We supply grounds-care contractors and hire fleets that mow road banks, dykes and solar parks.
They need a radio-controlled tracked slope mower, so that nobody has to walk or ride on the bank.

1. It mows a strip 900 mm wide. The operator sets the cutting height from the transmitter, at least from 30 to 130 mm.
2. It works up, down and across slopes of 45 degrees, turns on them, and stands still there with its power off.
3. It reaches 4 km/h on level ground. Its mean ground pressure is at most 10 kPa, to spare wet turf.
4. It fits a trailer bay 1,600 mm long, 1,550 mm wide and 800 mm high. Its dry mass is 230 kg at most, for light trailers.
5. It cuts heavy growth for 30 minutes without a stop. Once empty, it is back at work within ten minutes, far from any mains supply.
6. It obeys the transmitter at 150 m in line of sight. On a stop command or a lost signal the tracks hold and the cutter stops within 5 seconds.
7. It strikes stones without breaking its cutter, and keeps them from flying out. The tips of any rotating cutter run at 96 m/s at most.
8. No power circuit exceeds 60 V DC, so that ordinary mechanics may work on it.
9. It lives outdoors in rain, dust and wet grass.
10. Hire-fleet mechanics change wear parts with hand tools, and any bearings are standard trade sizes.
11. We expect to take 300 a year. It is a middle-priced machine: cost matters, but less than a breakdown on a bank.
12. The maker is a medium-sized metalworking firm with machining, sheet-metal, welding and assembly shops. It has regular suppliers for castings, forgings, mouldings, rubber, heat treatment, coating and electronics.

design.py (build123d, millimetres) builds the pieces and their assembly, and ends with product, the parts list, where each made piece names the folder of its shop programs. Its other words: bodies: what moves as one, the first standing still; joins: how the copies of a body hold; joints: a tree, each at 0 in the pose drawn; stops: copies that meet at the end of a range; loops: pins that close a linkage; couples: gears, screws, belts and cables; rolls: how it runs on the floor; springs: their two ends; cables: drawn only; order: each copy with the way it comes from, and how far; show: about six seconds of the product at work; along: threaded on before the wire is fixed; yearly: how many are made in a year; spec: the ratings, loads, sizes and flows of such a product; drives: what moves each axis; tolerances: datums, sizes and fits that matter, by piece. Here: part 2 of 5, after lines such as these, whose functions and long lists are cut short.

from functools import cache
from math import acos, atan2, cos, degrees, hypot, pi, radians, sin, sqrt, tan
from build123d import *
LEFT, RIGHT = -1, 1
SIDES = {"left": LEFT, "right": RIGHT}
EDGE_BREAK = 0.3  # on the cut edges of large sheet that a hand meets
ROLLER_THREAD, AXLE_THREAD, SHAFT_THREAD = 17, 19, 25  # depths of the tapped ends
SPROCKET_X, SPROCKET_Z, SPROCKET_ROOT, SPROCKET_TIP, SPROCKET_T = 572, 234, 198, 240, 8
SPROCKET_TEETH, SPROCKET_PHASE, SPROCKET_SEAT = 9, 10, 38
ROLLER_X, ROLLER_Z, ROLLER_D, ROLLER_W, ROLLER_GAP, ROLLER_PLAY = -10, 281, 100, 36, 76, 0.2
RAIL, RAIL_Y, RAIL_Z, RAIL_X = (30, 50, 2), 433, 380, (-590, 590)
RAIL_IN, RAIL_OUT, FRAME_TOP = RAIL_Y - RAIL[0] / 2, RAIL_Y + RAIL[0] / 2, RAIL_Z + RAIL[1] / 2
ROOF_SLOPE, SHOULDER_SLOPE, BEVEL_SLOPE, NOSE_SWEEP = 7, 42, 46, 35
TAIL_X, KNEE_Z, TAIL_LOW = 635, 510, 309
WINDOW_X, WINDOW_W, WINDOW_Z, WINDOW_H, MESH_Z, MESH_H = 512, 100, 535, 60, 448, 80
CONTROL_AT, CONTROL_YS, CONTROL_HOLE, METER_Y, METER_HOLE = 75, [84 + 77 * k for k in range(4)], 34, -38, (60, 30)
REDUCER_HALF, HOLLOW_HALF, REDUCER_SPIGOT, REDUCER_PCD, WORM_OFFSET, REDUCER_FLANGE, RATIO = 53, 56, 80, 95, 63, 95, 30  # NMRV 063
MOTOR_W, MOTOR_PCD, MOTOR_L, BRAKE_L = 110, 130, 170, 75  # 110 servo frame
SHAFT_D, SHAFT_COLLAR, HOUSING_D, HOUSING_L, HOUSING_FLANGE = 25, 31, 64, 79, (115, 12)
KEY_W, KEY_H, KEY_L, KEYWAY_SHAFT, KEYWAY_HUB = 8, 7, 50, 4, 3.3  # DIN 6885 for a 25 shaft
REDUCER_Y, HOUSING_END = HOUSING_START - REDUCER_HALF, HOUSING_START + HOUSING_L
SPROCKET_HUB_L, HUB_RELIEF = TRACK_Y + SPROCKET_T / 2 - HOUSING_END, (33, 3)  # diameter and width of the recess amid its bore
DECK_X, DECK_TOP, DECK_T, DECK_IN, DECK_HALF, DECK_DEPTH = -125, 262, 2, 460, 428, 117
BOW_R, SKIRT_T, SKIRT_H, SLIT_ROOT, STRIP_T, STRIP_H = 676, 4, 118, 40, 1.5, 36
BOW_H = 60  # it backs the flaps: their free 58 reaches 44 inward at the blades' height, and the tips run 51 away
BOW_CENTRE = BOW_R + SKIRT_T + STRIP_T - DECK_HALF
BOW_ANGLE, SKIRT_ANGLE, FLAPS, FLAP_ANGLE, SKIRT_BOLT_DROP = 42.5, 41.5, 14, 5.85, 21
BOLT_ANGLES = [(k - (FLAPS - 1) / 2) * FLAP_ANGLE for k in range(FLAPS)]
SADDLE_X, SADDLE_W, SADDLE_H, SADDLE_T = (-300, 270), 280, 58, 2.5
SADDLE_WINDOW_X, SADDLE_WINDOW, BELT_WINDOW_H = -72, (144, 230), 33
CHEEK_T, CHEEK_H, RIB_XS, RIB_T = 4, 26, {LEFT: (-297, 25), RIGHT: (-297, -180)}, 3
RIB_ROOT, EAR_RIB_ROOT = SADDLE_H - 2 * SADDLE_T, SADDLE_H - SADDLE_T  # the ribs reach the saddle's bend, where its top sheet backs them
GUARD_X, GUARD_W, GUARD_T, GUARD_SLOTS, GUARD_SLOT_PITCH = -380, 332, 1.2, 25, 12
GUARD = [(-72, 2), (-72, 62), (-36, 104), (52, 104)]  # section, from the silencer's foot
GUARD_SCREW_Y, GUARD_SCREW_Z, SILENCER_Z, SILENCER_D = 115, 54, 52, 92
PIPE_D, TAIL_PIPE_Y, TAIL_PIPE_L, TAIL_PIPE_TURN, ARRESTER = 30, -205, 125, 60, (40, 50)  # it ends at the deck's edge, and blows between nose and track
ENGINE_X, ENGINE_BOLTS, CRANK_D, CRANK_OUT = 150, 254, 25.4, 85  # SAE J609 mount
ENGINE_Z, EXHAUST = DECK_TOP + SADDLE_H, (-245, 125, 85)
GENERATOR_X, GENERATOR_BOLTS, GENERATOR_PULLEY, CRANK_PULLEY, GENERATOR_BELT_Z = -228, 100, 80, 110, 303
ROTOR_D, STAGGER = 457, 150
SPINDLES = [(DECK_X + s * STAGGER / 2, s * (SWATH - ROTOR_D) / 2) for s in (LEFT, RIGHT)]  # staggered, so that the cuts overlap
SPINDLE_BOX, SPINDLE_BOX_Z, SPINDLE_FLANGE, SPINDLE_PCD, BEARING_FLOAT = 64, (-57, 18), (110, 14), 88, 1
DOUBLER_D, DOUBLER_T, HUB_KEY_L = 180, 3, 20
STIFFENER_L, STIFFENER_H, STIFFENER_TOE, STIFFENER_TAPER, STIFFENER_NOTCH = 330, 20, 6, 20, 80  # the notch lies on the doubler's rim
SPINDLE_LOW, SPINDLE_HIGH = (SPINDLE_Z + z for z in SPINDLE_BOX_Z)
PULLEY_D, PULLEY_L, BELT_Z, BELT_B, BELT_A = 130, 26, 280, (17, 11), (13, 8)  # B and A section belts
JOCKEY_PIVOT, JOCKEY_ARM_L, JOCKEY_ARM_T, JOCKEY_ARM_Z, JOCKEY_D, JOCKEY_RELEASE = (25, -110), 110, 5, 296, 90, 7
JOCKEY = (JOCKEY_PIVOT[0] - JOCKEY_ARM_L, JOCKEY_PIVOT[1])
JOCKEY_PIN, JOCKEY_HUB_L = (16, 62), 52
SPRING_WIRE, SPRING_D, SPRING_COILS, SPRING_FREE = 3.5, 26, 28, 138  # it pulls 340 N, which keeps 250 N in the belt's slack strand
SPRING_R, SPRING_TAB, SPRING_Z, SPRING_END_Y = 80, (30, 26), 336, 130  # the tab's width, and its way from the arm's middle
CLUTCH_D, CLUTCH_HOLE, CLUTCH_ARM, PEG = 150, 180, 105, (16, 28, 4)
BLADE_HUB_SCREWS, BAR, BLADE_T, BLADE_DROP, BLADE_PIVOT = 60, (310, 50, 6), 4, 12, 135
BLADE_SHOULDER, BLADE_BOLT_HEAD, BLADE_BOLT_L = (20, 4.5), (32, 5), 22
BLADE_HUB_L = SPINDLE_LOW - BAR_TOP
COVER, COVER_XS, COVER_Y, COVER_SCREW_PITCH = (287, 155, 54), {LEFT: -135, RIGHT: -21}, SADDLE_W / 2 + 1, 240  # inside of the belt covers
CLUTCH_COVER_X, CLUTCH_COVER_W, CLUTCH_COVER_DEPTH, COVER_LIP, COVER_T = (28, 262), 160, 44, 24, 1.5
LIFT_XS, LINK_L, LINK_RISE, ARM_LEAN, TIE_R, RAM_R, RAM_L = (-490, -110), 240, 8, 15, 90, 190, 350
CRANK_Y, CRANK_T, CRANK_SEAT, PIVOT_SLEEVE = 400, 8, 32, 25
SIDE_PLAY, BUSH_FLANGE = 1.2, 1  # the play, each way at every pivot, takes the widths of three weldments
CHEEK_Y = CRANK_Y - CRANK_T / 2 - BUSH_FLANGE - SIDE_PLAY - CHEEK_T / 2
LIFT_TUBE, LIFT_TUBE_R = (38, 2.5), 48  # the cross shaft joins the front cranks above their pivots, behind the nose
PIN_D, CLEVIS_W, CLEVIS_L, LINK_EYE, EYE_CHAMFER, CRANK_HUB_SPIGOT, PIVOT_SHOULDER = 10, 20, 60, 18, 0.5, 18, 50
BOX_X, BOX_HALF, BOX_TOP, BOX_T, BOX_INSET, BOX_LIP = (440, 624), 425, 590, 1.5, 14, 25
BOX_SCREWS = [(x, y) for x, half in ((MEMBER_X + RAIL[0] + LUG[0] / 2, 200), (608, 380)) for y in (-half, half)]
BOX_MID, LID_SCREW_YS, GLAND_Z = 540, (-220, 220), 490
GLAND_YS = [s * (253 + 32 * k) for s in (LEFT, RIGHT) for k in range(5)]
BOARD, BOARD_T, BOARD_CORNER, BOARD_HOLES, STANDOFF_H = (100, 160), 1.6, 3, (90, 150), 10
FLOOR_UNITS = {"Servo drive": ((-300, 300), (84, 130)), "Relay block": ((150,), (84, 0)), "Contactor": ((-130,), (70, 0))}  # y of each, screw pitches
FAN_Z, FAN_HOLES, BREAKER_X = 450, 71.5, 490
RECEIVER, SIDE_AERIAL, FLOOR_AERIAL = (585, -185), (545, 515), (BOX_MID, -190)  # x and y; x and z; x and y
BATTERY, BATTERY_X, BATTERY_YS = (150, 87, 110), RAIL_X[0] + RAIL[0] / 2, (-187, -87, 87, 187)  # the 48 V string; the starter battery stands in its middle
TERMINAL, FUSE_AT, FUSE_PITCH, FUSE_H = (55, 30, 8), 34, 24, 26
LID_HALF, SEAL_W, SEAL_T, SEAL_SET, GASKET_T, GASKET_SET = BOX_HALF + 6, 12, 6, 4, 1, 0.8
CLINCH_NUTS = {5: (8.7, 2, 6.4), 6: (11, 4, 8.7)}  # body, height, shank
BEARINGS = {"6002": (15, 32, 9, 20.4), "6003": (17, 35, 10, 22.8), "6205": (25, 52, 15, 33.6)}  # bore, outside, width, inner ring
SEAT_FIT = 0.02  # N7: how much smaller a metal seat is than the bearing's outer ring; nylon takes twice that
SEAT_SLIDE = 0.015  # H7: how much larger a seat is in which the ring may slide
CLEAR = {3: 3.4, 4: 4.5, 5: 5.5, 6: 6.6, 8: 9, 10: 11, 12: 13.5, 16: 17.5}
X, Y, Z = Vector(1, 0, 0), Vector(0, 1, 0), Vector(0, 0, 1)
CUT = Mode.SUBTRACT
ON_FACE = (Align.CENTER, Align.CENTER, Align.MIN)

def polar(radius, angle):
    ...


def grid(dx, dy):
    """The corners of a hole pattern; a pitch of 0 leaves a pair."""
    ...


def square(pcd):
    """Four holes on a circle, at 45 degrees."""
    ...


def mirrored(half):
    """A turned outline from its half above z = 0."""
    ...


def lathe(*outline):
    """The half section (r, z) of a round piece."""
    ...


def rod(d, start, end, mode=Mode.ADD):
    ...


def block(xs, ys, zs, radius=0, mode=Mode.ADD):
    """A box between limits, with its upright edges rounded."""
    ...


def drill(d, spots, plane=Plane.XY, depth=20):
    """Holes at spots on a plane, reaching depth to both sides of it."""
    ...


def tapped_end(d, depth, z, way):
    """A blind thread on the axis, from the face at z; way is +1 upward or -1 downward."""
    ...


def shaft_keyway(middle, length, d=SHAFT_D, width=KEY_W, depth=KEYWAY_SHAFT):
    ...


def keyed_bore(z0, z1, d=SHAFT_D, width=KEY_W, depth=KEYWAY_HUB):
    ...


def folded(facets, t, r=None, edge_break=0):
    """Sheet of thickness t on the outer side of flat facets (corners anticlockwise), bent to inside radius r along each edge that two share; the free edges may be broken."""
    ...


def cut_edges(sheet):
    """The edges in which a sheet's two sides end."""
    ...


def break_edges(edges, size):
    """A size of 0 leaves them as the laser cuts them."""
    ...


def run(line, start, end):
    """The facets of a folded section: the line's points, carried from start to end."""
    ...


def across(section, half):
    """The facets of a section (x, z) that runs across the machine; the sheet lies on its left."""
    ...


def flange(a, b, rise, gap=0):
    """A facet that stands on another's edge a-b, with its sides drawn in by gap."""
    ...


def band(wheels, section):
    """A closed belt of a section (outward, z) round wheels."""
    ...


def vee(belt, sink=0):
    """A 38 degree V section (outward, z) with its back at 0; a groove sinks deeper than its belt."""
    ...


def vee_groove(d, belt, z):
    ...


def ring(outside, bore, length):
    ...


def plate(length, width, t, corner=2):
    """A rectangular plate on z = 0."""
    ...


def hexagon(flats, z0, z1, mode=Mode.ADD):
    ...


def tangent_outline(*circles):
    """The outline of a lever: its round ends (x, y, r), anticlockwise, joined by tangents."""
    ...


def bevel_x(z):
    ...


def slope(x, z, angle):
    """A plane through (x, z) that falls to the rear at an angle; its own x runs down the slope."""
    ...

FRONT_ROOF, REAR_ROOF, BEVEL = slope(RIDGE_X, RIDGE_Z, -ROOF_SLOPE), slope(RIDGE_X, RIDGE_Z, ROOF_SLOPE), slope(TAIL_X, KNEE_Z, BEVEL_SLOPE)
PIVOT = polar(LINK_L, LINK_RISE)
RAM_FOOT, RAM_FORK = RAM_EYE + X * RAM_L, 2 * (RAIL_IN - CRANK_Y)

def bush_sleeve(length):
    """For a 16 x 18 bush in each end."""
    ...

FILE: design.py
@cache
def make_top_roller():
    _, outside, width, _ = BEARINGS["6002"]
    seat, rim, face = outside / 2 - SEAT_FIT, ROLLER_D / 2, ROLLER_W / 2
    with BuildPart() as roller:
        with BuildSketch(Plane.XZ) as section:
            Polygon(*mirrored([(seat - 3, face - width), (seat, face - width), (seat, face), (20, face), (23, face - 5), (31, face - 5), (35, face), (rim, face)])[::-1], align=None)
            fillet(section.vertices().group_by(Axis.X)[-1], 11)
        revolve(axis=Axis.Z)
    return roller.part


@cache
def make_sprocket():
    root, tip = SPROCKET_ROOT / 2, SPROCKET_TIP / 2
    with BuildSketch() as tooth:
        Polygon((root - 6, -13.5), (tip, -8), (tip, 8), (root - 6, 13.5), align=None)
        fillet(tooth.vertices().group_by(Axis.X)[-1], 5)
    with BuildSketch() as window:
        Polygon((46, -14), (82, -32), (82, 32), (46, 14), align=None)
        fillet(window.vertices(), 5)
    with BuildPart() as sprocket:
        with BuildSketch():
            Circle(root)
            with PolarLocations(0, SPROCKET_TEETH):
                add(tooth.sketch)
            with PolarLocations(0, 6, start_angle=-SPROCKET_PHASE):
                add(window.sketch, mode=CUT)
            Circle(SPROCKET_SEAT / 2 + 0.1, mode=CUT)
        extrude(amount=SPROCKET_T / 2, both=True)
    return sprocket.part


@cache
def make_sprocket_hub():
    """z = 0 bears on the inner ring of the 6205. A recess parts bore and keyway into two lands, each gauged from its own end, and takes the broach's chips."""
    bore, seat, end, step = SHAFT_D / 2, SPROCKET_SEAT / 2, SPROCKET_HUB_L, SPROCKET_HUB_L - SPROCKET_T
    with BuildPart() as hub:
        revolve(lathe((bore, 0.5), (bore + 0.5, 0), (16.5, 0), (16.5, 2), (21.5, 2), (22, 2.5), (22, step), (seat, step), (seat, end - 0.5), (seat - 0.5, end), (bore + 0.5, end), (bore, end - 0.5)), Axis.Z)
        keyed_bore(0, end)
        with Locations((0, 0, end / 2)):
            Cylinder(HUB_RELIEF[0] / 2, HUB_RELIEF[1], mode=CUT)
    return hub.part


# Drive shaft, from the reducer's middle outward: ends, collar, and middle and length of each key
DRIVE_ENDS = (1 - HOLLOW_HALF, HOUSING_END + SPROCKET_HUB_L - 1 - REDUCER_Y)
DRIVE_COLLAR = (HOLLOW_HALF, HOUSING_END - BEARINGS["6205"][2] - REDUCER_Y)
DRIVE_KEYS = [(20, KEY_L), (HOUSING_END - REDUCER_Y + KEY_L / 2 + 1.5, KEY_L)]  # 154 MPa at most on their flanks at 225 N m


def keyed_shaft(ends, collar_ends, keys):
    """A collar between two journals, each with a key and an M12 end."""
    (first, last), (z0, z1), r, collar = ends, collar_ends, SHAFT_D / 2, SHAFT_COLLAR / 2
    with BuildPart() as shaft:
        revolve(lathe((0, first), (r - 1, first), (r, first + 1), (r, z0), (collar, z0), (collar, z1), (r, z1), (r, last - 1), (r - 1, last), (0, last)), Axis.Z)
        tapped_end(12, SHAFT_THREAD, first, 1)
        tapped_end(12, SHAFT_THREAD, last, -1)
        for middle, length in keys:
            shaft_keyway(middle, length)
    return shaft.part


@cache
def make_drive_shaft():
    return keyed_shaft(DRIVE_ENDS, DRIVE_COLLAR, DRIVE_KEYS)


@cache
def make_axle_housing():
    """Centred on the reducer's spigot, it stands out through the motor plate. Its 6205 is pressed in flush, 1 short of the shoulder, since the reducer locates the shaft."""
    _, outside, width, _ = BEARINGS["6205"]
    seat, pilot, r, (flange_d, flange_t), end = (outside - SEAT_FIT) / 2, REDUCER_SPIGOT / 2 + 0.025, HOUSING_D / 2, HOUSING_FLANGE, HOUSING_L
    with BuildPart() as housing:
        revolve(lathe((22, 4), (pilot, 4), (pilot, 0.5), (pilot + 0.5, 0), (flange_d / 2, 0), (flange_d / 2, flange_t - 1), (flange_d / 2 - 1, flange_t), (r, flange_t),
                      (r, end - 1), (r - 1, end), (seat + 0.5, end), (seat, end - 0.5), (seat, end - width - 1), (22, end - width - 1)), Axis.Z)
        drill(CLEAR[8], square(REDUCER_PCD))
    return housing.part


@cache
def make_reducer_case():
    """Output along z, worm along x above it, input flange toward -x."""
    with BuildPart() as case:
        revolve(lathe(*mirrored([(20.1, HOLLOW_HALF - 0.2), (REDUCER_SPIGOT / 2, HOLLOW_HALF - 0.2), (REDUCER_SPIGOT / 2, REDUCER_HALF), (56, REDUCER_HALF), (58, 44), (70, 40)])), Axis.Z)
        rod(70, (10 - REDUCER_FLANGE, WORM_OFFSET, 0), (50, WORM_OFFSET, 0))
        block((-REDUCER_FLANGE, 12 - REDUCER_FLANGE), (WORM_OFFSET - MOTOR_W / 2, WORM_OFFSET + MOTOR_W / 2), (-MOTOR_W / 2, MOTOR_W / 2))
        for z in (-24, -8, 8, 24):
            block((-60, 48), (40, WORM_OFFSET + 39), (z - 2, z + 2), 6)
        rod(100, (0, 0, -17), (0, 0, 17), CUT)
        rod(28.2, (-REDUCER_FLANGE, WORM_OFFSET, 0), (42, WORM_OFFSET, 0), CUT)
        for side in (1, -1):
            drill(8, square(REDUCER_PCD), Plane.XY.offset(side * REDUCER_HALF), 15)
        drill(8, [(WORM_OFFSET + u, v) for u, v in square(MOTOR_PCD)], Plane.YZ.offset(-REDUCER_FLANGE), 12)
    return case.part


@cache
def make_reducer_wheel():
    with BuildPart() as wheel:
        revolve(lathe(*mirrored([(0, HOLLOW_HALF), (20, HOLLOW_HALF), (20, 16.9), (WORM_OFFSET - 14.5, 16.9)])), Axis.Z)
        keyed_bore(-HOLLOW_HALF, HOLLOW_HALF)
    return wheel.part


@cache
def make_reducer_worm():
    """z = 0 is the input flange's face; the motor lies toward +z."""
    with BuildPart() as worm:
        rod(28, (0, 0, -REDUCER_FLANGE - 41.9), (0, 0, -0.1))
        keyed_bore(-42, 0, 19, 6, 2.8)
    return worm.part


MOTOR_PLUGS = (70, MOTOR_L + 35)  # power, then encoder and brake


@cache
def make_track_motor():
    """Stator, with the spring brake and encoder in its tail."""
    with BuildPart() as motor:
        block((-MOTOR_W / 2, MOTOR_W / 2), (-MOTOR_W / 2, MOTOR_W / 2), (0, 12), 6)
        with BuildSketch() as frame:
            Rectangle(MOTOR_W, MOTOR_W)
            chamfer(frame.vertices(), 30)
        extrude(amount=MOTOR_L)
        revolve(lathe((0, MOTOR_L), (48, MOTOR_L), (48, MOTOR_L + 45), (42, MOTOR_L + 48), (40, MOTOR_L + BRAKE_L), (0, MOTOR_L + BRAKE_L)), Axis.Z)
        for z, d in zip(MOTOR_PLUGS, (28, 20)):
            rod(d, (0, 0, z), (MOTOR_W / 2 + 20, 0, z))
        rod(62, (0, 0, 25), (0, 0, MOTOR_L - 25), CUT)
        rod(19.1, (0, 0, 0), (0, 0, MOTOR_L + 55), CUT)
        drill(CLEAR[8], square(MOTOR_PCD))
    return motor.part


@cache
def make_track_motor_rotor():
    with BuildPart() as rotor:
        rod(19, (0, 0, -40), (0, 0, MOTOR_L + 54))
        rod(60.6, (0, 0, 25.1), (0, 0, MOTOR_L - 25.1))
        block((0, 12), (-3, 3), (-38, -6))
    return rotor.part


# ---------------------------------------------------------------- deck and cutter

CUTTER_WHEELS = [(ENGINE_X, 0, PULLEY_D / 2), (*SPINDLES[1], PULLEY_D / 2), (*SPINDLES[0], PULLEY_D / 2), (*JOCKEY, -JOCKEY_D / 2)]
SILENCER_FEET = [(GUARD_X, y) for y in (-90, 90)]
COVER_SCREW_Y = COVER[1] + COVER_LIP - 10
COVER_SCREWS = [(COVER_XS[s] + u, s * (COVER_Y + COVER_SCREW_Y)) for s in SIDES.values() for u, _ in grid(COVER_SCREW_PITCH, 0)]
CLUTCH_COVER_SCREWS = [(ENGINE_X + u, v) for u, v in grid(110, CLUTCH_COVER_W + 2 * (COVER_LIP - 9))]
GENERATOR_SCREWS = [(GENERATOR_X + u, v) for u, v in grid(GENERATOR_BOLTS, GENERATOR_BOLTS)]


@cache
def make_deck_plate(edge_break=EDGE_BREAK):
    """The origin is the middle of its top; both side walls fold down."""
    flat = DECK_IN - DECK_T
    corner = sqrt(BOW_R**2 - flat**2) - BOW_CENTRE
    section = [(0, -DECK_IN, -DECK_DEPTH), (0, -DECK_IN, -DECK_T), (0, DECK_IN, -DECK_T), (0, DECK_IN, -DECK_DEPTH)]
    with BuildPart() as deck:
        with BuildSketch():
            with BuildLine():
                for way in (1, -1):
                    ThreePointArc((way * corner, -way * flat), (way * (BOW_R - BOW_CENTRE), 0), (way * corner, way * flat))
                    Line((way * corner, way * flat), (-way * corner, way * flat))
            make_face()
        extrude(amount=-DECK_T)
        break_edges(deck.edges().filter_by(GeomType.CIRCLE), edge_break)
        add(folded(run(section, X * corner, X * -corner), DECK_T, edge_break=edge_break))
        top = Plane(origin=(-DECK_X, 0, 0))
        drill(SPINDLE_BOX + 0.3, SPINDLES, top)
        drill(CLEAR[8], [(x + u, y + v) for x, y in SPINDLES for u, v in square(SPINDLE_PCD)] + SILENCER_FEET, top)
        drill(CLUTCH_HOLE, [(ENGINE_X, 0)], top)
        drill(20, [(ENGINE_X + u, v) for u, v in square(ENGINE_BOLTS)], top)
        drill(CLINCH_NUTS[6][2], COVER_SCREWS + CLUTCH_COVER_SCREWS, top)
        drill(CLEAR[10], [JOCKEY_PIVOT], top)
    return deck.part


def bow(inside, t, top, height, angle, edge_break=0):
    """A rolled strip about the z axis, with the row of skirt holes; z = 0 is the deck's top."""
    with BuildPart() as strip:
        revolve(lathe((inside, top), (inside + t, top), (inside + t, top - height), (inside, top - height)).rotate(Axis.Z, -angle), Axis.Z, 2 * angle)
        break_edges(cut_edges(strip), edge_break)
        add([Solid.make_cylinder(CLEAR[6] / 2, t + 2, Plane((*polar(inside - 1, a), -SKIRT_BOLT_DROP), z_dir=(*polar(1, a), 0))) for a in BOLT_ANGLES], mode=CUT)
    return strip.part


# Inside radius, thickness, top edge, height and half angle
DECK_BOW = (BOW_R - DECK_T, DECK_T, -DECK_T, BOW_H, BOW_ANGLE)
SKIRT = (BOW_R, SKIRT_T, -2, SKIRT_H, SKIRT_ANGLE)
SKIRT_STRIP = (BOW_R + SKIRT_T, STRIP_T, -2, STRIP_H, SKIRT_ANGLE)
SLIT_W, SLIT_ANGLES = 3, [angle + FLAP_ANGLE / 2 for angle in BOLT_ANGLES[:-1]]


@cache
def make_deck_bow():
    return bow(*DECK_BOW, EDGE_BREAK)


@cache
def make_skirt_strip():
    return bow(*SKIRT_STRIP, EDGE_BREAK)


@cache
def make_skirt():
    """Slit into flaps that let grass in and keep stones back."""
    with BuildPart() as skirt:
        add(bow(*SKIRT))
        with Locations(*(Rot(0, 0, angle) * Pos(BOW_R, 0, -SLIT_ROOT - SKIRT_H / 2) for angle in SLIT_ANGLES)):
            Box(4 * SKIRT_T, SLIT_W, SKIRT_H, mode=CUT)
    return skirt.part


@cache
def make_engine_saddle():
    """A channel along the deck. Both belts and the jockey run inside it; the cutter's belt leaves by a window in each flank."""
    half = SADDLE_W / 2
    with BuildPart() as saddle:
        add(folded(run([(0, -half, -SADDLE_H), (0, -half, 0), (0, half, 0), (0, half, -SADDLE_H)], X * SADDLE_X[0], X * SADDLE_X[1]), SADDLE_T))
        drill(70, [(ENGINE_X, 0)])
        drill(CLEAR[10], [(ENGINE_X + u, v) for u, v in square(ENGINE_BOLTS)])
        drill(GENERATOR_PULLEY + 22, [(GENERATOR_X, 0)])
        drill(CLINCH_NUTS[6][2], GENERATOR_SCREWS)
        drill(JOCKEY_PIN[0] + 0.2, [JOCKEY_PIVOT])
        with BuildSketch():
            with Locations((SADDLE_WINDOW_X, 0)):
                RectangleRounded(*SADDLE_WINDOW, 20)
        extrude(amount=-SADDLE_T, mode=CUT)
        for side, x in COVER_XS.items():
            with BuildSketch(sideways(x, side * half, -SADDLE_H)):
                RectangleRounded(COVER[0] + 2 * COVER_T + 2, 2 * BELT_WINDOW_H, 1)
            extrude(amount=2 * SADDLE_T, both=True, mode=CUT)
    return saddle.part


@cache
def make_deck_cheek():
    """A rib along the deck with an ear for each lift link."""
    height, ears = RAIL_Z + PIVOT[1] - DECK_TOP, [x + PIVOT[0] for x in LIFT_XS]
    with BuildPart() as cheek:
        with BuildSketch():
            Polygon((SADDLE_X[0], 0), (ears[1] + 38, 0), (ears[1] + 38, CHEEK_H), (SADDLE_X[0], CHEEK_H), align=None)
            for x in ears:
                add(tangent_outline((x, height, 18), (x - 28, 10, 9), (x + 28, 10, 9)))
            with Locations(*((x, height) for x in ears)):
                Circle(5.1, mode=CUT)
        extrude(amount=CHEEK_T / 2, both=True)
    return cheek.part


RIB_L = CHEEK_Y - CHEEK_T / 2 - SADDLE_W / 2


@cache
def make_deck_rib():
    """Stiffens the deck beside a spindle."""
    with BuildPart() as rib:
        with BuildSketch():
            Polygon((0, 0), (RIB_L, 0), (RIB_L, CHEEK_H - 2), (0, RIB_ROOT), align=None)
        extrude(amount=RIB_T / 2, both=True)
    return rib.part


@cache
def make_ear_rib():
    """Carries the engine out to a rear ear, and braces the ear on a side slope."""
    with BuildPart() as rib:
        with BuildSketch():
            Polygon((0, 0), (RIB_L, 0), (RIB_L, 110), (RIB_L - 6, 110), (RIB_L - 42, 36), (0, EAR_RIB_ROOT), align=None)
        extrude(amount=RIB_T / 2, both=True)
    return rib.part


@cache
def make_spindle_doubler():
    """Spreads the belt's pull and a blade's knock into the deck."""
    with BuildPart() as doubler:
        add(ring(DOUBLER_D, SPINDLE_BOX + 0.3, DOUBLER_T))
        drill(CLEAR[8], square(SPINDLE_PCD))
    return doubler.part


@cache
def make_deck_stiffener(edge_break=EDGE_BREAK):
    """Bridges the saddle's left window from below, and keeps that spindle's bounce above its running speed."""
    front, rear = SADDLE_X[0], SADDLE_X[0] + STIFFENER_L
    with BuildPart() as stiffener:
        with BuildSketch():
            Polygon((front, 0), (front, -STIFFENER_TOE), (front + STIFFENER_TAPER, -STIFFENER_H),
                    (rear - STIFFENER_TAPER, -STIFFENER_H), (rear, -STIFFENER_TOE), (rear, 0), align=None)
            with Locations((SPINDLES[0][0], 0)):
                Rectangle(STIFFENER_NOTCH, 2 * DOUBLER_T, mode=CUT)
        extrude(amount=RIB_T / 2, both=True)
        break_edges(cut_edges(stiffener), edge_break)
    return stiffener.part


@cache
def make_clutch_peg():
    """Keeps the clutch's coil from turning, and leaves it free on its bearing; y = 0 lies on the deck."""
    width, height, t = PEG
    with BuildPart() as peg:
        with BuildSketch() as outline:
            Rectangle(3 * width, t, align=(Align.CENTER, Align.MAX))
            Rectangle(width, height, align=(Align.CENTER, Align.MAX))
            chamfer(outline.vertices().group_by(Axis.Y)[0], 2)
        extrude(amount=t)
    return peg.part


@cache
def make_belt_cover():
    """A hood over a spindle's pulley, open toward the saddle, whose window holds its two tongues down; z = 0 lies on the deck."""
    (length, width, height), tongue, gap = COVER, BELT_WINDOW_H - 0.3, 1.5 * COVER_T
    half = length / 2
    top = [(-half, 0, height), (half, 0, height), (half, width, height), (-half, width, height)]
    end = [(width, height), (0, height), (0, tongue), (-7, tongue), (-7, 0), (width - 2 * gap, 0)]
    wall = flange(top[2], top[3], Z * -height, gap)
    with BuildPart() as cover:
        add(folded([top, [(half, y, z) for y, z in end], [(-half, y, z) for y, z in end[::-1]], wall, flange(wall[2], wall[3], Y * COVER_LIP)], COVER_T))
        drill(CLEAR[6] + 0.9, [(u, COVER_SCREW_Y) for u, _ in grid(COVER_SCREW_PITCH, 0)])
    return cover.part


@cache
def make_clutch_cover():
    """A steel tray under the clutch, whose lips shut the holes for the engine's screws; z = 0 is the deck's underside."""
    (front, rear), half, depth = CLUTCH_COVER_X, CLUTCH_COVER_W / 2, CLUTCH_COVER_DEPTH
    floor = [Vector(x, y, -depth) for x, y in ((front, half), (rear, half), (rear, -half), (front, -half))]
    walls = [flange(a, b, Z * (depth - 0.5 * (k % 2)), 1.5 * COVER_T) for k, (a, b) in enumerate(zip(floor, floor[1:] + floor[:1]))]
    lips = [flange(wall[2], wall[3], Y * side * COVER_LIP, 14) for wall, side in zip(walls[::2], (RIGHT, LEFT))]
    with BuildPart() as cover:
        add(folded([floor, *walls, *lips], COVER_T))
        drill(CLEAR[6] + 0.9, CLUTCH_COVER_SCREWS)
    return cover.part


@cache
def make_spindle_housing():
    """z = 0 lies under the doubler. The upper 6205 is pressed onto its shoulder and locates the spindle; the lower one floats."""
    _, outside, width, _ = BEARINGS["6205"]
    seat, slide, r, (low, high), (flange_d, flange_t) = (outside - SEAT_FIT) / 2, (outside + SEAT_SLIDE) / 2, SPINDLE_BOX / 2, SPINDLE_BOX_Z, SPINDLE_FLANGE
    floor = low + width + BEARING_FLOAT
    with BuildPart() as housing:
        revolve(lathe((22, floor), (slide, floor), (slide, low + 0.5), (slide + 0.5, low), (r - 1, low), (r, low + 1), (r, -flange_t - 6), (r + 4, -flange_t), (flange_d / 2 - 1, -flange_t), (flange_d / 2, 1 - flange_t),
                      (flange_d / 2, 0), (r, 0), (r, high - 1), (r - 1, high), (seat + 0.5, high), (seat, high - 0.5), (seat, high - width), (22, high - width)), Axis.Z)
        drill(8, square(SPINDLE_PCD))
    return housing.part


# Spindle, from its housing's flange: ends, collar between the bearings, and middle and length of each key
SPINDLE_ENDS = (SPINDLE_BOX_Z[0] - BLADE_HUB_L + 1, SPINDLE_BOX_Z[1] + PULLEY_L - 1)
SPINDLE_COLLAR = (SPINDLE_BOX_Z[0] + BEARINGS["6205"][2], SPINDLE_BOX_Z[1] - BEARINGS["6205"][2])
SPINDLE_KEYS = [(z + way * (HUB_KEY_L / 2 + 2), HUB_KEY_L) for z, way in zip(SPINDLE_BOX_Z, (-1, 1))]


@cache
def make_spindle():
    return keyed_shaft(SPINDLE_ENDS, SPINDLE_COLLAR, SPINDLE_KEYS)


@cache
def make_spindle_pulley():
    """z = 0 is the belt's plane; its hub bears on the upper bearing's inner ring."""
    low = SPINDLE_HIGH - BELT_Z
    with BuildPart() as pulley:
        revolve(lathe((0, low), (16.5, low), (16.5, -3), (46, -3), (46, -11), (PULLEY_D / 2, -11), (PULLEY_D / 2, 11), (46, 11), (46, 3), (22, 3), (22, low + PULLEY_L), (0, low + PULLEY_L)), Axis.Z)
        vee_groove(PULLEY_D, BELT_B, 0)
        keyed_bore(low, low + PULLEY_L)
    return pulley.part


@cache
def make_blade_hub():
    bore, end = SHAFT_D / 2, BLADE_HUB_L
    with BuildPart() as hub:
        revolve(lathe((bore, 0.5), (bore + 0.5, 0), (39, 0), (39, 9), (38, 10), (22, 10), (22, end - 2.5), (21.5, end - 2), (16.5, end - 2), (16.5, end), (bore + 0.5, end), (bore, end - 0.5)), Axis.Z)
        keyed_bore(0, end)
        drill(8, grid(BLADE_HUB_SCREWS, 0))
    return hub.part


@cache
def make_blade_bar(edge_break=EDGE_BREAK):
    with BuildPart() as bar:
        with BuildSketch():
            RectangleRounded(BAR[0], BAR[1], 8)
            Circle(39)
            with GridLocations(BLADE_PIVOT, 0, 3, 1):
                Circle(6.25, mode=CUT)
            with Locations(*grid(BLADE_HUB_SCREWS, 0)):
                Circle(4.2, mode=CUT)
        extrude(amount=BAR[2])
        break_edges(cut_edges(bar), edge_break)
    return bar.part


BLADE_END, BLADE_STEP, BLADE_EDGE, BLADE_BEVEL = sqrt(ROTOR_D**2 - BAR[1] ** 2) / 2, (157, 179), 184, 25
WING_X, WING_Y, WING = (196, 223), 8, (23, 8)  # its ends and fold, then its width and rise


@cache
def make_blade():
    """It hangs on one shouldered bolt, and folds back from a stone. x is the radius, z = 0 the cutting plane; it leads with its -y edge, and the wing lifts the grass."""
    half, (root, foot), heel = BAR[1] / 2, BLADE_STEP, BLADE_PIVOT - 22
    eye = [(heel, half, BLADE_DROP), (heel, -half, BLADE_DROP), (root, -half, BLADE_DROP), (root, half, BLADE_DROP)]
    step = [eye[3], eye[2], (foot, -half, 0), (foot, WING_Y - 2, 0)]
    fold = [(x, WING_Y, 0) for x in WING_X[::-1]]
    tip = [step[3], step[2], (BLADE_END, -half, 0), (BLADE_END, WING_Y - 2, 0), *fold, (WING_X[0], WING_Y - 2, 0)]
    with BuildPart() as blade:
        add(folded([eye, step, tip, flange(*fold, Vector(0, *WING))], BLADE_T, 2 * BLADE_T))
        fillet(blade.edges().filter_by(Axis.Z).group_by(Axis.X)[0], 20)
        drill(BLADE_SHOULDER[0] + 0.4, [(BLADE_PIVOT, 0)])
        with BuildSketch(Plane.YZ.offset(BLADE_EDGE)):
            Polygon((-half, 0), (-half + 2 * BLADE_T / tan(radians(BLADE_BEVEL)), 2 * BLADE_T), (-half, 2 * BLADE_T), align=None)
        extrude(amount=BLADE_END, mode=CUT)
    return blade.part


@cache
def make_blade_bolt():
    """z = 0 is its shoulder's face; the blade rests on the head."""
    (shoulder, height), (head, head_t) = BLADE_SHOULDER, BLADE_BOLT_HEAD
    with BuildPart() as bolt:
        shank(12, BLADE_BOLT_L)
        revolve(lathe((0, 0), (shoulder / 2, 0), (shoulder / 2, height), (head / 2, height), (head / 2, height + 2), (head / 2 - 5, height + head_t), (0, height + head_t)), Axis.Z)
        hexagon(8, 2, height + head_t, CUT)
    return bolt.part


@cache
def make_cutter_belt():
    with BuildPart() as belt:
        add(band(CUTTER_WHEELS, vee(BELT_B)))
    return belt.part


@cache
def make_generator_belt():
    with BuildPart() as belt:
        add(band([(ENGINE_X, 0, CRANK_PULLEY / 2), (GENERATOR_X, 0, GENERATOR_PULLEY / 2)], vee(BELT_A)))
    return belt.part


JOCKEY_LOW = -9  # from the belt's plane


@cache
def make_jockey_post():
    top = JOCKEY_ARM_Z - BELT_Z
    with BuildPart() as post:
        revolve(lathe((5.1, JOCKEY_LOW), (12, JOCKEY_LOW), (12, -6.1), (8.5, -6.1), (8.5, 6.1), (12, 6.1), (12, top), (5.1, top)), Axis.Z)
    return post.part


@cache
def make_jockey_pulley():
    r = JOCKEY_D / 2
    with BuildPart() as pulley:
        revolve(lathe(*mirrored([(8.55, 6), (22, 6), (22, 2), (r - 3, 2), (r - 3, 12), (r + 4, 12), (r + 4, 10.5), (r, 10.5)])), Axis.Z)
    return pulley.part


@cache
def make_jockey_arm():
    """The origin is its pivot. The spring hooks into its upturned tab; its tail meets the saddle's flank once 27 of belt is taken up, or the belt is off."""
    (width, reach), top, t = SPRING_TAB, SPRING_Z + 8 - JOCKEY_ARM_Z, JOCKEY_ARM_T
    with BuildPart() as arm:
        with BuildSketch():
            with Locations((-JOCKEY_ARM_L / 2, 0)):
                SlotCenterToCenter(JOCKEY_ARM_L, 28)
            add(tangent_outline((0, 0, 20), (36, -8, 10)))
        extrude(amount=t)
        add(folded(run([(0, reach, top), (0, reach, t), (0, 0, t)], X * (width / 2 - SPRING_R), X * (-SPRING_R - width / 2)), t, 2 * t))
        drill(PIVOT_SLEEVE, [(0, 0)])
        drill(CLEAR[10], [(-JOCKEY_ARM_L, 0)])
        drill(7, [(-SPRING_R, SPRING_Z - JOCKEY_ARM_Z)], Plane.XZ.offset(-reach), 2 * t)
    return arm.part


@cache
def make_jockey_hub():
    return bush_sleeve(JOCKEY_HUB_L)


@cache
def make_jockey_pin():
    """It is screwed to the deck, and its top stands in the saddle."""
    r, length = JOCKEY_PIN[0] / 2, JOCKEY_PIN[1]
    with BuildPart() as pin:
        revolve(lathe((0, 0), (r, 0), (r, length - 0.8), (r - 0.8, length), (0, length)), Axis.Z)
        tapped_end(10, AXLE_THREAD, 0, 1)
    return pin.part


SPRING_START = Vector(JOCKEY_PIVOT[0] - SPRING_R, JOCKEY_PIVOT[1] + SPRING_TAB[1] + JOCKEY_ARM_T, SPRING_Z)
SPRING_L = SPRING_END_Y - SPRING_START.Y


@cache
def make_jockey_spring():
    return ring(SPRING_D, SPRING_D - 2 * SPRING_WIRE, SPRING_L)


CRANK_KEY = 6.35  # square key of a 1 inch shaft

ENGINE_PLUG, ENGINE_FUEL, STARTER_STUD = (20, 185, 150), (60, -150, 170), (95, 175, 70)


@cache
def make_engine():
    """Vertical-shaft V-twin; z = 0 is the mounting face, the cylinders point forward."""
    with BuildPart() as engine:
        revolve(lathe((0, -4), (33, -4), (33, 0), (145, 0), (145, 22), (135, 30), (140, 170), (0, 170)), Axis.Z)
        for angle in (135, 225):
            with Locations(Rot(0, 0, angle)):
                with Locations((165, 0, 112)):
                    Box(130, 86, 86)
                    with GridLocations(14, 0, 7, 1):
                        Box(5, 118, 112)
                with Locations((250, 0, 112)):
                    Box(50, 122, 112)
                with Locations((285, 0, 112)):
                    Box(24, 96, 84)
        with BuildSketch(Plane.XY.offset(170)):
            add(tangent_outline((0, 0, 165), (-170, 150, 62), (-170, -150, 62)))
        extrude(amount=95)
        revolve(lathe((0, 265), (150, 265), (128, 305), (112, 318), (0, 318)), Axis.Z)
        block((-292, -150), (-115, 115), (200, 312), 28)  # air filter
        for side in (1, -1):
            block((EXHAUST[0], -170), (side * EXHAUST[1] - 36, side * EXHAUST[1] + 36), (EXHAUST[2] - 19, EXHAUST[2] + 19))
            drill(8, [(side * EXHAUST[1] + y, EXHAUST[2]) for y in (-26, 26)], Plane.YZ.offset(EXHAUST[0]), 18)
        rod(76, (55, 160, 40), (55, 160, 172))  # starter
        rod(12, (55, *STARTER_STUD[1:]), STARTER_STUD)
        rod(22, (ENGINE_PLUG[0] + 30, 160, ENGINE_PLUG[2]), ENGINE_PLUG)
        rod(70, (0, -120, 70), (0, -205, 70))  # oil filter
        rod(24, (110, -125, 100), (110, -125, 300))  # dipstick
        rod(44, (ENGINE_FUEL[0], -120, ENGINE_FUEL[2] - 25), (*ENGINE_FUEL[:2], ENGINE_FUEL[2] - 25))  # fuel pump
        revolve(lathe((0, -4), (17.55, -4), (17.55, 185), (106, 185), (106, 318), (0, 318)), Axis.Z, mode=CUT)
        drill(10, square(ENGINE_BOLTS), depth=22)
    return engine.part


@cache
def make_crankshaft():
    """With flywheel, fan and grass screen."""
    with BuildPart() as crank:
        revolve(lathe((0, -CRANK_OUT), (CRANK_D / 2, -CRANK_OUT), (CRANK_D / 2, -6), (17.5, -6), (17.5, 185.1), (104, 185.1), (104, 235), (20, 235), (20, 312), (104, 312), (104, 320), (60, 328), (0, 330)), Axis.Z)
        with Locations((0, 0, 273)), PolarLocations(78, 12):
            Box(48, 3, 80)
        shaft_keyway(-CRANK_OUT / 2 - 2, 76, CRANK_D, CRANK_KEY, CRANK_KEY / 2)
        rod(11.11, (0, 0, -CRANK_OUT), (0, 0, 40 - CRANK_OUT), CUT)
    return crank.part


CRANK_PULLEY_Z = (-10, ENGINE_Z - 6 - GENERATOR_BELT_Z)  # from its belt's plane
CLUTCH_TOP, CLUTCH_LOW, CLUTCH_LEAD = GENERATOR_BELT_Z + CRANK_PULLEY_Z[0] - BELT_Z, -48, (82, -36)  # from the cutter belt's plane


@cache
def make_crank_pulley():
    low, high = CRANK_PULLEY_Z
    with BuildPart() as pulley:
        revolve(lathe((0, low), (20, low), (20, -8.5), (CRANK_PULLEY / 2, -8.5), (CRANK_PULLEY / 2, 8.5), (20, 8.5), (20, high), (0, high)), Axis.Z)
        vee_groove(CRANK_PULLEY, BELT_A, 0)
        keyed_bore(low, high, CRANK_D, CRANK_KEY, CRANK_KEY / 2 + 0.2)
    return pulley.part


@cache
def make_clutch_rotor():
    """Pulley, armature and hub, drawn engaged; z = 0 is the belt's plane."""
    with BuildPart() as rotor:
        revolve(lathe((0, CLUTCH_TOP), (20, CLUTCH_TOP), (20, 11), (PULLEY_D / 2, 11), (PULLEY_D / 2, -11), (45, -11), (45, -14), (CLUTCH_D / 2 - 2, -14), (CLUTCH_D / 2 - 2, -28), (20, -28),
                      (20, CLUTCH_LOW + 0.9), (24, CLUTCH_LOW + 0.9), (24, CLUTCH_LOW), (0, CLUTCH_LOW)), Axis.Z)
        vee_groove(PULLEY_D, BELT_B, 0)
        keyed_bore(CLUTCH_LOW, CLUTCH_TOP, CRANK_D, CRANK_KEY, CRANK_KEY / 2 + 0.2)
    return rotor.part


@cache
def make_clutch_field():
    """Coil and brake; the slot in its arm goes over the peg under the deck."""
    under, (lead_r, lead_z) = DECK_TOP - DECK_T - BELT_Z - 12, CLUTCH_LEAD
    with BuildPart() as field:
        revolve(lathe((20.05, -28.1), (CLUTCH_D / 2, -28.1), (CLUTCH_D / 2, CLUTCH_LOW + 1), (20.05, CLUTCH_LOW + 1)), Axis.Z)
        block((60, lead_r + 4), (-9, 9), (lead_z - 8, lead_z), 2)  # its leads rise from here
        block((-CLUTCH_ARM - 10, -60), (-14, 14), (under - 4, under), 5)
        block((-CLUTCH_ARM - PEG[2], PEG[2] - CLUTCH_ARM), (-PEG[0] / 2 - 0.3, PEG[0] / 2 + 0.3), (under - 4, under), mode=CUT)
    return field.part


GENERATOR_H = 185


@cache
def make_generator():
    """Its slots tension the belt."""
    with BuildPart() as generator:
        block((-68, 68), (-62, 62), (0, 8), 10)
        revolve(lathe((0, 8), (55, 8), (55, GENERATOR_H - 15), (46, GENERATOR_H), (0, GENERATOR_H)), Axis.Z)
        for z in range(30, GENERATOR_H - 25, 12):
            rod(118, (0, 0, z), (0, 0, z + 4))
        block((40, 72), (-22, 22), (GENERATOR_H - 65, GENERATOR_H - 20), 4)  # regulator, on the side away from the silencer
        rod(82, (0, 0, 20), (0, 0, GENERATOR_H - 30), CUT)
        rod(17.1, (0, 0, 0), (0, 0, GENERATOR_H - 13), CUT)
        with BuildSketch():
            with Locations(*grid(GENERATOR_BOLTS, GENERATOR_BOLTS)):
                SlotOverall(26, CLEAR[6])
        extrude(amount=8, mode=CUT)
    return generator.part


@cache
def make_generator_rotor():
    plane = GENERATOR_BELT_Z - ENGINE_Z
    with BuildPart() as rotor:
        rod(17, (0, 0, plane), (0, 0, GENERATOR_H - 14))
        rod(80.6, (0, 0, 20.1), (0, 0, GENERATOR_H - 30.1))
        rod(GENERATOR_PULLEY, (0, 0, plane - 8.5), (0, 0, plane + 8.5))
        vee_groove(GENERATOR_PULLEY, BELT_A, plane)
    return rotor.part


@cache
def make_silencer():
    """The can with both down pipes and its tail pipe; the origin lies on the deck under its middle."""
    port_x, port_z, half = ENGINE_X + EXHAUST[0] - GUARD_X, SADDLE_H + EXHAUST[2], GUARD_W / 2 - 16
    elbow, blow = Vector(0, TAIL_PIPE_Y, SILENCER_Z), Vector(*polar(1, 270 - TAIL_PIPE_TURN))
    outlet = elbow + blow * TAIL_PIPE_L
    with BuildPart() as silencer:
        rod(SILENCER_D, (0, -half, SILENCER_Z), (0, half, SILENCER_Z))
        with BuildLine(mode=Mode.PRIVATE) as tail:
            FilletPolyline((0, 10 - half, SILENCER_Z), elbow, outlet - blow * 10, radius=35)
        add(Solid.sweep(Face(Wire.make_circle(PIPE_D / 2, Plane((0, 10 - half, SILENCER_Z), z_dir=-Y))), tail.wire()))
        rod(ARRESTER[0], outlet - blow * ARRESTER[1], outlet)  # spark arrester
        for side in (1, -1):
            y = side * EXHAUST[1]
            with BuildLine(mode=Mode.PRIVATE) as pipe:
                FilletPolyline((port_x - 4, y, port_z), (port_x - 70, y, port_z), (20, y, SILENCER_Z + 15), radius=80)
            add(Solid.sweep(Face(Wire.make_circle(14, Plane((port_x - 4, y, port_z), z_dir=X))), pipe.wire()))
            block((port_x - 8, port_x), (y - 36, y + 36), (port_z - 18, port_z + 18))
            drill(CLEAR[8], [(y - 26, port_z), (y + 26, port_z)], Plane.YZ.offset(port_x), 8)
            rod(16, (GUARD[0][0], side * GUARD_SCREW_Y, GUARD_SCREW_Z), (0, side * GUARD_SCREW_Y, GUARD_SCREW_Z))
            rod(16, (0, side * GUARD_SCREW_Y, SILENCER_Z), (0, side * GUARD_SCREW_Y, GUARD[-1][1]))
        for _, y in SILENCER_FEET:
            rod(26, (0, y, 0), (0, y, SILENCER_Z))
        drill(8, [(0, y) for _, y in SILENCER_FEET], depth=18)
        drill(6, grid(0, 2 * GUARD_SCREW_Y), Plane.XY.offset(GUARD[-1][1]), 12)
        drill(6, [(y, GUARD_SCREW_Z) for y in (-GUARD_SCREW_Y, GUARD_SCREW_Y)], Plane.YZ.offset(GUARD[0][0]), 12)
        rod(PIPE_D - 3, outlet - blow * 40, outlet, CUT)
    return silencer.part


@cache
def make_silencer_guard():
    (front, foot), (_, knee), (brow, top), _ = GUARD
    chamfer_plane = slope((front + brow) / 2, (knee + top) / 2, -degrees(atan2(top - knee, brow - front)))
    with BuildPart() as guard:
        add(folded(across(GUARD, GUARD_W / 2), GUARD_T))
        with BuildSketch(Plane.YZ.offset(front)):
            with Locations((0, foot + 25)), GridLocations(GUARD_SLOT_PITCH, 0, GUARD_SLOTS, 1):
                SlotOverall(38, 6, rotation=90)
        with BuildSketch(chamfer_plane):
            with GridLocations(0, GUARD_SLOT_PITCH, 1, GUARD_SLOTS):
                SlotOverall(40, 6)
        extrude(amount=2 * GUARD_T, both=True, mode=CUT)
        drill(CLEAR[6], [(y, GUARD_SCREW_Z) for y in (-GUARD_SCREW_Y, GUARD_SCREW_Y)], Plane.YZ.offset(front), 3)
        drill(CLEAR[6], grid(0, 2 * GUARD_SCREW_Y), Plane.XY.offset(top), 3)
    return guard.part


def guard_end(pipe):
    with BuildPart() as end:
        with BuildSketch() as outline:
            Polygon((72, GUARD[0][1]), (72, 70), *GUARD[::-1], align=None)
            fillet(outline.vertices(), 2)
            with Locations((0, SILENCER_Z)):
                Circle(PIPE_D / 2 + 2, mode=CUT)
                with PolarLocations(34, 9, -15, 210, endpoint=True) if pipe else PolarLocations(34, 14):
                    SlotOverall(22, 6, mode=CUT)
                if pipe:
                    Rectangle(PIPE_D + 4, SILENCER_Z, align=(Align.CENTER, Align.MAX), mode=CUT)
        extrude(amount=GUARD_T / 2, both=True)
    return end.part


@cache
def make_guard_end():
    return guard_end(pipe=False)


@cache
def make_guard_pipe_end():
    """Its notch goes down over the tail pipe."""
    return guard_end(pipe=True)


# ---------------------------------------------------------------- deck lift


def crank(arm, pins):
    """A bell crank: the link to the deck, and an upright arm with pin holes at these radii. The 20 mm hole vents the cross shaft."""
    pad = (*polar(LIFT_TUBE_R, 90 + ARM_LEAN), 23)
    with BuildPart() as lever:
        with BuildSketch():
            add(tangent_outline((0, 0, 26), (*PIVOT, 17)))
            add(tangent_outline((0, 0, 25), pad))
            add(tangent_outline(pad, (*polar(arm, 90 + ARM_LEAN), 13)))
            with Locations(pad[:2]):
                Circle(10, mode=CUT)
            Circle(CRANK_SEAT / 2 + 0.1, mode=CUT)
            with Locations(PIVOT):
                Circle(LINK_EYE / 2, mode=CUT)
            with Locations(*(polar(r, 90 + ARM_LEAN) for r in pins)):
                Circle(PIN_D / 2, mode=CUT)
        extrude(amount=CRANK_T / 2, both=True)
        chamfer(lever.edges().group_by(Axis.Z)[-1].filter_by(GeomType.CIRCLE).filter_by(lambda edge: edge.radius < LINK_EYE / 2 + 0.1), EYE_CHAMFER)
    return lever.part


@cache
def make_bell_crank():
    return crank(TIE_R, [TIE_R])


@cache
def make_lift_crank():
    return crank(RAM_R, [TIE_R, RAM_R])


PIVOT_HEAD_Y = RAIL_OUT + BUSH_FLANGE + SIDE_PLAY
CRANK_HUB_END, PIVOT_SEAT = RAIL_IN - BUSH_FLANGE - SIDE_PLAY - CRANK_Y, PIVOT_HEAD_Y - PIVOT_SHOULDER - CRANK_Y  # from the crank's middle


@cache
def make_crank_hub():
    """Takes a 16 mm shoulder screw: a pilot for its shoulder, then M12."""
    seat, end, face = CRANK_SEAT / 2, CRANK_HUB_END, CRANK_T / 2
    with BuildPart() as hub:
        revolve(lathe((6, -CRANK_HUB_SPIGOT), (seat - 1, -CRANK_HUB_SPIGOT), (seat, 1 - CRANK_HUB_SPIGOT), (seat, face), (20, face), (20, end - 0.5), (19.5, end), (8.5, end), (8.02, end - 0.5), (8.02, PIVOT_SEAT), (6, PIVOT_SEAT)), Axis.Z)
    return hub.part


CROSS_SHAFT_L = 2 * CRANK_Y - CRANK_T
LINK_SLEEVE_BORE, LINK_SLEEVE_L, LINK_BOLT_L = 10.5, CRANK_T + BUSH_FLANGE + 2 * SIDE_PLAY, 30


@cache
def make_link_sleeve():
    """The pin of a link's eye; an M10 bolt clamps it on the deck's ear."""
    return ring(LINK_EYE - 2, LINK_SLEEVE_BORE, LINK_SLEEVE_L)


@cache
def make_cross_shaft():
    return ring(LIFT_TUBE[0], LIFT_TUBE[0] - 2 * LIFT_TUBE[1], CROSS_SHAFT_L)


PIN_GROOVE, PIN_PLAY, PIN_END = (8, 1.05), 0.6, 4  # diameter and width for a DIN 6799 clip; end play, and length beyond the fork


def fork_pin(fork):
    r, (groove, width), at, length = PIN_D / 2 - 0.025, PIN_GROOVE, fork + PIN_PLAY, fork + PIN_END
    with BuildPart() as pin:
        revolve(lathe((0, -3), (7, -3), (7.5, -2.5), (7.5, 0), (r, 0), (r, at), (groove / 2, at), (groove / 2, at + width), (r, at + width), (r, length - 0.6), (r - 0.6, length), (0, length)), Axis.Z)
    return pin.part


@cache
def make_clevis_pin():
    return fork_pin(CLEVIS_W)


@cache
def make_actuator_pin():
    return fork_pin(RAM_FORK)


@cache
def make_clevis():
    """DIN 71752 G10 x 40; the pin lies along y, the rod leaves along +x."""
    with BuildPart() as clevis:
        block((-12, 46), (-10, 10), (-10, 10))
        rod(18, (40, 0, 0), (CLEVIS_L, 0, 0))
        block((-12, 40), (-5, 5), (-10, 10), mode=CUT)
        drill(PIN_D, [(0, 0)], Plane.XZ)
        rod(10, (40, 0, 0), (CLEVIS_L, 0, 0), CUT)
    return clevis.part


TIE_L = LIFT_XS[1] - LIFT_XS[0] - 2 * 45


@cache
def make_tie_rod():
    with BuildPart() as tie:
        rod(10, (0, 0, 0), (0, 0, -TIE_L))
    return tie.part


RAM_STROKE, RAM_FORCE = 100, 3000


@cache
def make_actuator():
    """The origin is its rear eye; the tube points to -x, with the motor below it."""
    with BuildPart() as case:
        rod(24, (0, -12, 0), (0, 12, 0))
        block((-22, 0), (-12, 12), (-12, 12))
        with BuildSketch(Plane.YZ.offset(-62)):
            add(tangent_outline((0, 0, 21), (0, -44, 25)))
        extrude(amount=34)
        block((-30, -20), (-12, 12), (-12, 12))
        rod(38, (-60, 0, 0), (RAM_STROKE + 26 - RAM_L, 0, 0))
        rod(46, (-60, 0, -44), (-160, 0, -44))
        rod(20.1, (-65, 0, 0), (-RAM_L, 0, 0), CUT)
        drill(PIN_D + 0.05, [(0, 0)], Plane.XZ)
    return case.part


@cache
def make_actuator_rod():
    """The origin is the pin in its fork."""
    with BuildPart() as ram:
        rod(20, (20, 0, 0), (RAM_L - 65 - RAM_STROKE, 0, 0))
        block((-11, 26), (-10, 10), (-10, 10))
        block((-11, 20), (-CRANK_T / 2 - 0.3, CRANK_T / 2 + 0.3), (-10, 10), mode=CUT)
        drill(PIN_D, [(0, 0)], Plane.XZ)
    return ram.part


# ---------------------------------------------------------------- control box, batteries and tank

PANEL = BEVEL.offset(-BOX_INSET)  # outer face of the lid's slope
LID_SHIFT = (BOX_INSET + BOX_T) / sin(radians(BEVEL_SLOPE))
LID_BROW, LID_KNEE = bevel_x(BOX_TOP) - LID_SHIFT, KNEE_Z + (TAIL_X - LID_SHIFT - BOX_X[1]) * tan(radians(BEVEL_SLOPE))
LID_SCREWS = [(BOX_X[0], BOX_TOP - 15, -1), (BOX_X[1], LID_KNEE - 15, 1)]  # x, z and outward way
BOX_FLOOR = FRAME_TOP + BOX_T
FLOOR_SCREWS = [(BOX_MID + u, y + v) for ys, pitches in FLOOR_UNITS.values() for y in ys for u, v in grid(*pitches)]
METER_SCREWS, BREAKER_SCREWS = grid(0, 76), grid(0, 52)


def lid_line(depth, inset=0):
    """The lid's section, depth under its inner face and inset from its lips."""
    lean = radians(BEVEL_SLOPE)
    return [(BOX_X[0] + inset, BOX_TOP - depth), (LID_BROW - depth * tan(lean / 2), BOX_TOP - depth), (BOX_X[1] - inset, LID_KNEE + inset * tan(lean) - depth / cos(lean))]


@cache
def make_box_tub():
    front, _, rear = lid_line(SEAL_SET)
    with BuildPart() as tub:
        add(folded(across([front, (BOX_X[0], FRAME_TOP), (BOX_X[1], FRAME_TOP), rear], BOX_HALF), BOX_T))
        floor = Plane.XY.offset(FRAME_TOP)
        drill(CLEAR[6] + 0.9, BOX_SCREWS, floor, 3)
        drill(CLEAR[4], FLOOR_SCREWS, floor, 3)
        drill(4.2, [(BOX_MID + u, v) for u, v in grid(*BOARD_HOLES)], floor, 3)
        drill(10.5, [FLOOR_AERIAL], floor, 3)
        drill(20.4, [(y, GLAND_Z) for y in GLAND_YS], Plane.YZ.offset(BOX_X[0]), 3)
        for x, z, _ in LID_SCREWS:
            drill(CLINCH_NUTS[5][2], [(y, z) for y in LID_SCREW_YS], Plane.YZ.offset(x), 3)
    return tub.part


@cache
def make_box_lid():
    front, rear = BOX_X
    with BuildPart() as lid:
        add(folded(across([(front, BOX_TOP - BOX_LIP), *lid_line(0), (rear, LID_KNEE - BOX_LIP)], LID_HALF), BOX_T))
        drill(22.3, [(-CONTROL_AT, y) for y in CONTROL_YS], PANEL, 3)
        drill(CLEAR[4], [(u - CONTROL_AT, v + METER_Y) for u, v in METER_SCREWS], PANEL, 3)
        with BuildSketch(PANEL):
            with Locations((-CONTROL_AT, METER_Y)):
                RectangleRounded(METER_HOLE[1] - 2, METER_HOLE[0] - 2, 1)
        extrude(amount=3, both=True, mode=CUT)
        for x, z, _ in LID_SCREWS:
            drill(CLEAR[5] + 0.5, [(y, z) for y in LID_SCREW_YS], Plane.YZ.offset(x), 3)
    return lid.part


@cache
def make_lid_seal():
    """Foam tape round the inside of the lid, drawn free; the walls' edges sink a third into it."""
    with BuildPart() as seal:
        with BuildSketch(Plane.XZ) as section:
            Polygon(*lid_line(SEAL_T), *lid_line(0)[::-1], align=None)
            fillet(section.vertices(), BOX_T)
        extrude(amount=LID_HALF, both=True)
        block((BOX_X[0] + SEAL_W, BOX_X[1] - SEAL_W), (SEAL_W - LID_HALF, LID_HALF - SEAL_W), (BOX_FLOOR, BOX_TOP + 1), mode=CUT)
    return seal.part


def box_end():
    """An end wall with its air slots and the filter's screw holes."""
    with BuildSketch() as outline:
        Polygon((BOX_X[0] + BOX_T, BOX_FLOOR), (BOX_X[1] - BOX_T, BOX_FLOOR), *lid_line(SEAL_SET, BOX_T)[::-1], align=None)
        fillet(outline.vertices().group_by(Axis.Y)[0], BOX_T)
        with Locations((WINDOW_X, FAN_Z)):
            with GridLocations(9, 0, 7, 1):
                SlotOverall(62, 6, rotation=90, mode=CUT)
            with Locations(*grid(FAN_HOLES, FAN_HOLES)):
                Circle(CLEAR[4] / 2, mode=CUT)
    return outline.sketch


@cache
def make_box_end_left():
    """Air inlet, main breaker and an aerial."""
    with BuildPart() as end:
        with BuildSketch():
            add(box_end())
            with Locations((BREAKER_X, WINDOW_Z)):
                RectangleRounded(22, 36, 1, mode=CUT)
                with Locations(*BREAKER_SCREWS):
                    Circle(CLEAR[4] / 2, mode=CUT)
            with Locations(SIDE_AERIAL):
                Circle(5.25, mode=CUT)
        extrude(amount=BOX_T / 2, both=True)
    return end.part


@cache
def make_box_end_right():
    """The fan blows out through its slots."""
    with BuildPart() as end:
        with BuildSketch():
            add(box_end())
        extrude(amount=BOX_T / 2, both=True)
    return end.part


FILTER_T = 2.5


@cache
def make_vent_filter():
    with BuildPart() as vent:
        add(plate(83, 83, FILTER_T, 4))
        with BuildSketch() as grille:
            Rectangle(80, 80)
            chamfer(grille.vertices(), 16)
        extrude(amount=10)
        drill(CLEAR[4], grid(FAN_HOLES, FAN_HOLES))
    return vent.part


@cache
def make_control_board():
    with BuildPart() as board:
        add(plate(*BOARD, BOARD_T, BOARD_CORNER))
        drill(3.2, grid(*BOARD_HOLES))
    return board.part


@cache
def make_servo_drive():
    with BuildPart() as drive:
        block((-50, 50), (-75, 75), (0, 42), 4)
        with Locations((10, 0, 46)), GridLocations(10, 0, 8, 1):
            Box(3, 140, 8)
        block((-48, -32), (-66, 66), (42, 54), 2)  # terminal strip
        drill(4, grid(*FLOOR_UNITS["Servo drive"][1]), depth=9)
    return drive.part


@cache
def make_relay_block():
    with BuildPart() as relays:
        block((-50, 50), (-32, 32), (0, 22), 4)
        with Locations((0, 0, 22)), GridLocations(31, 31, 3, 2):
            Box(27, 27, 26, align=ON_FACE)
        drill(4, grid(*FLOOR_UNITS["Relay block"][1]), depth=9)
    return relays.part


@cache
def make_contactor():
    with BuildPart() as contactor:
        block((-42, 42), (-14, 14), (0, 10), 8)
        rod(54, (0, 0, 0), (0, 0, 58))
        for x in (-14, 14):
            rod(8, (x, 0, 58), (x, 0, 72))
        rod(6, (-14, 0, 62), (14, 0, 62))  # precharge resistor
        drill(4, grid(*FLOOR_UNITS["Contactor"][1]), depth=9)
    return contactor.part


@cache
def make_main_breaker():
    """z = 0 lies on the inside of the wall; the toggle stands out along +z."""
    with BuildPart() as breaker:
        block((-19, 19), (-32, 32), (-50, 0), 2)
        block((-10, 10), (-17, 17), (0, 5), 1)
        block((-7, 7), (2, 10), (5, 24), 2)
        drill(4, BREAKER_SCREWS, depth=9)
    return breaker.part


@cache
def make_receiver():
    with BuildPart() as receiver:
        block((-13, 13), (-22, 22), (0, 14), 3)
    return receiver.part


def aerial(*whip):
    """A whip between two points, on a sealed M10 stud; z = 0 lies on the outside of the wall."""
    with BuildPart() as unit:
        revolve(lathe((0, -10), (5, -10), (5, 0), (9, 0), (9, 4), (6, 6), (6, 26), (0, 26)), Axis.Z)
        rod(8, *whip)
    return unit.part


@cache
def make_side_aerial():
    """Upright behind the hood's open window."""
    return aerial((0, 0, 20), (0, 45, 20))


@cache
def make_floor_aerial():
    """It hangs under the box, below the hood's hem, and serves the other sides."""
    return aerial((0, 0, 20), (0, 0, 150))


@cache
def make_fan():
    with BuildPart() as fan:
        block((-40, 40), (-40, 40), (0, 25), 4)
        drill(76, [(0, 0)], depth=25)
        rod(32, (0, 0, 1), (0, 0, 24))
        with Locations((0, 0, 22)), PolarLocations(27, 4):
            Box(25, 4, 3)
        with Locations((0, 0, 11)), PolarLocations(25, 7):
            Box(22, 1.5, 18, rotation=(40, 0, 0))
        drill(4, grid(FAN_HOLES, FAN_HOLES), depth=9)
    return fan.part


@cache
def make_battery_meter():
    """z = 0 lies on the inside of the lid."""
    with BuildPart() as meter:
        block((-17, 17), (-44, 44), (-22, 0), 3)
        block((-13.5, 13.5), (-28.5, 28.5), (0, 6), 1)
        drill(4, METER_SCREWS, depth=9)
    return meter.part


@cache
def make_panel_control():
    """A 22 mm button or lamp; z = 0 is the panel's face."""
    with BuildPart() as control:
        revolve(lathe((0, -40), (9, -40), (9, -16), (11, -16), (11, 0), (14, 0), (14, 6), (11.5, 7), (11.5, 10), (8, 11.5), (0, 12)), Axis.Z)
    return control.part


@cache
def make_cable_gland():
    with BuildPart() as gland:
        revolve(lathe((0, -10), (10, -10), (10, 0), (11, 0), (11, 19), (8.5, 25), (0, 25)), Axis.Z)
        hexagon(24, 0, 5)
        hexagon(24, 10, 18)
        drill(11.5, [(0, 0)], depth=30)
    return gland.part


@cache
def make_battery():
    length, width, height = BATTERY
    with BuildPart() as case:
        block((-length / 2, length / 2), (-width / 2, width / 2), (0, height), 4)
        for y in (-TERMINAL[1], TERMINAL[1]):
            rod(12, (TERMINAL[0], y, height), (TERMINAL[0], y, height + TERMINAL[2]))
        drill(6, TERMINAL_SPOTS, Plane.XY.offset(height + TERMINAL[2]), 9)
    return case.part


TERMINAL_SPOTS = [(TERMINAL[0], y) for y in (-TERMINAL[1], TERMINAL[1])]


@cache
def make_terminal_fuse(ways):
    """A bar on the battery's post, with a covered fuse and stud for each way."""
    with BuildPart() as holder:
        block((-9, FUSE_AT), (-9, 9), (0, 3), 4)
        block((FUSE_AT - 11, FUSE_AT + 11), (-ways * FUSE_PITCH / 2, ways * FUSE_PITCH / 2), (0, 14), 3)
        with Locations((FUSE_AT, 0, 14)), GridLocations(0, FUSE_PITCH, 1, ways):
            Cylinder(9, FUSE_H - 14, align=ON_FACE)
        drill(CLEAR[6], [(0, 0)])
    return holder.part
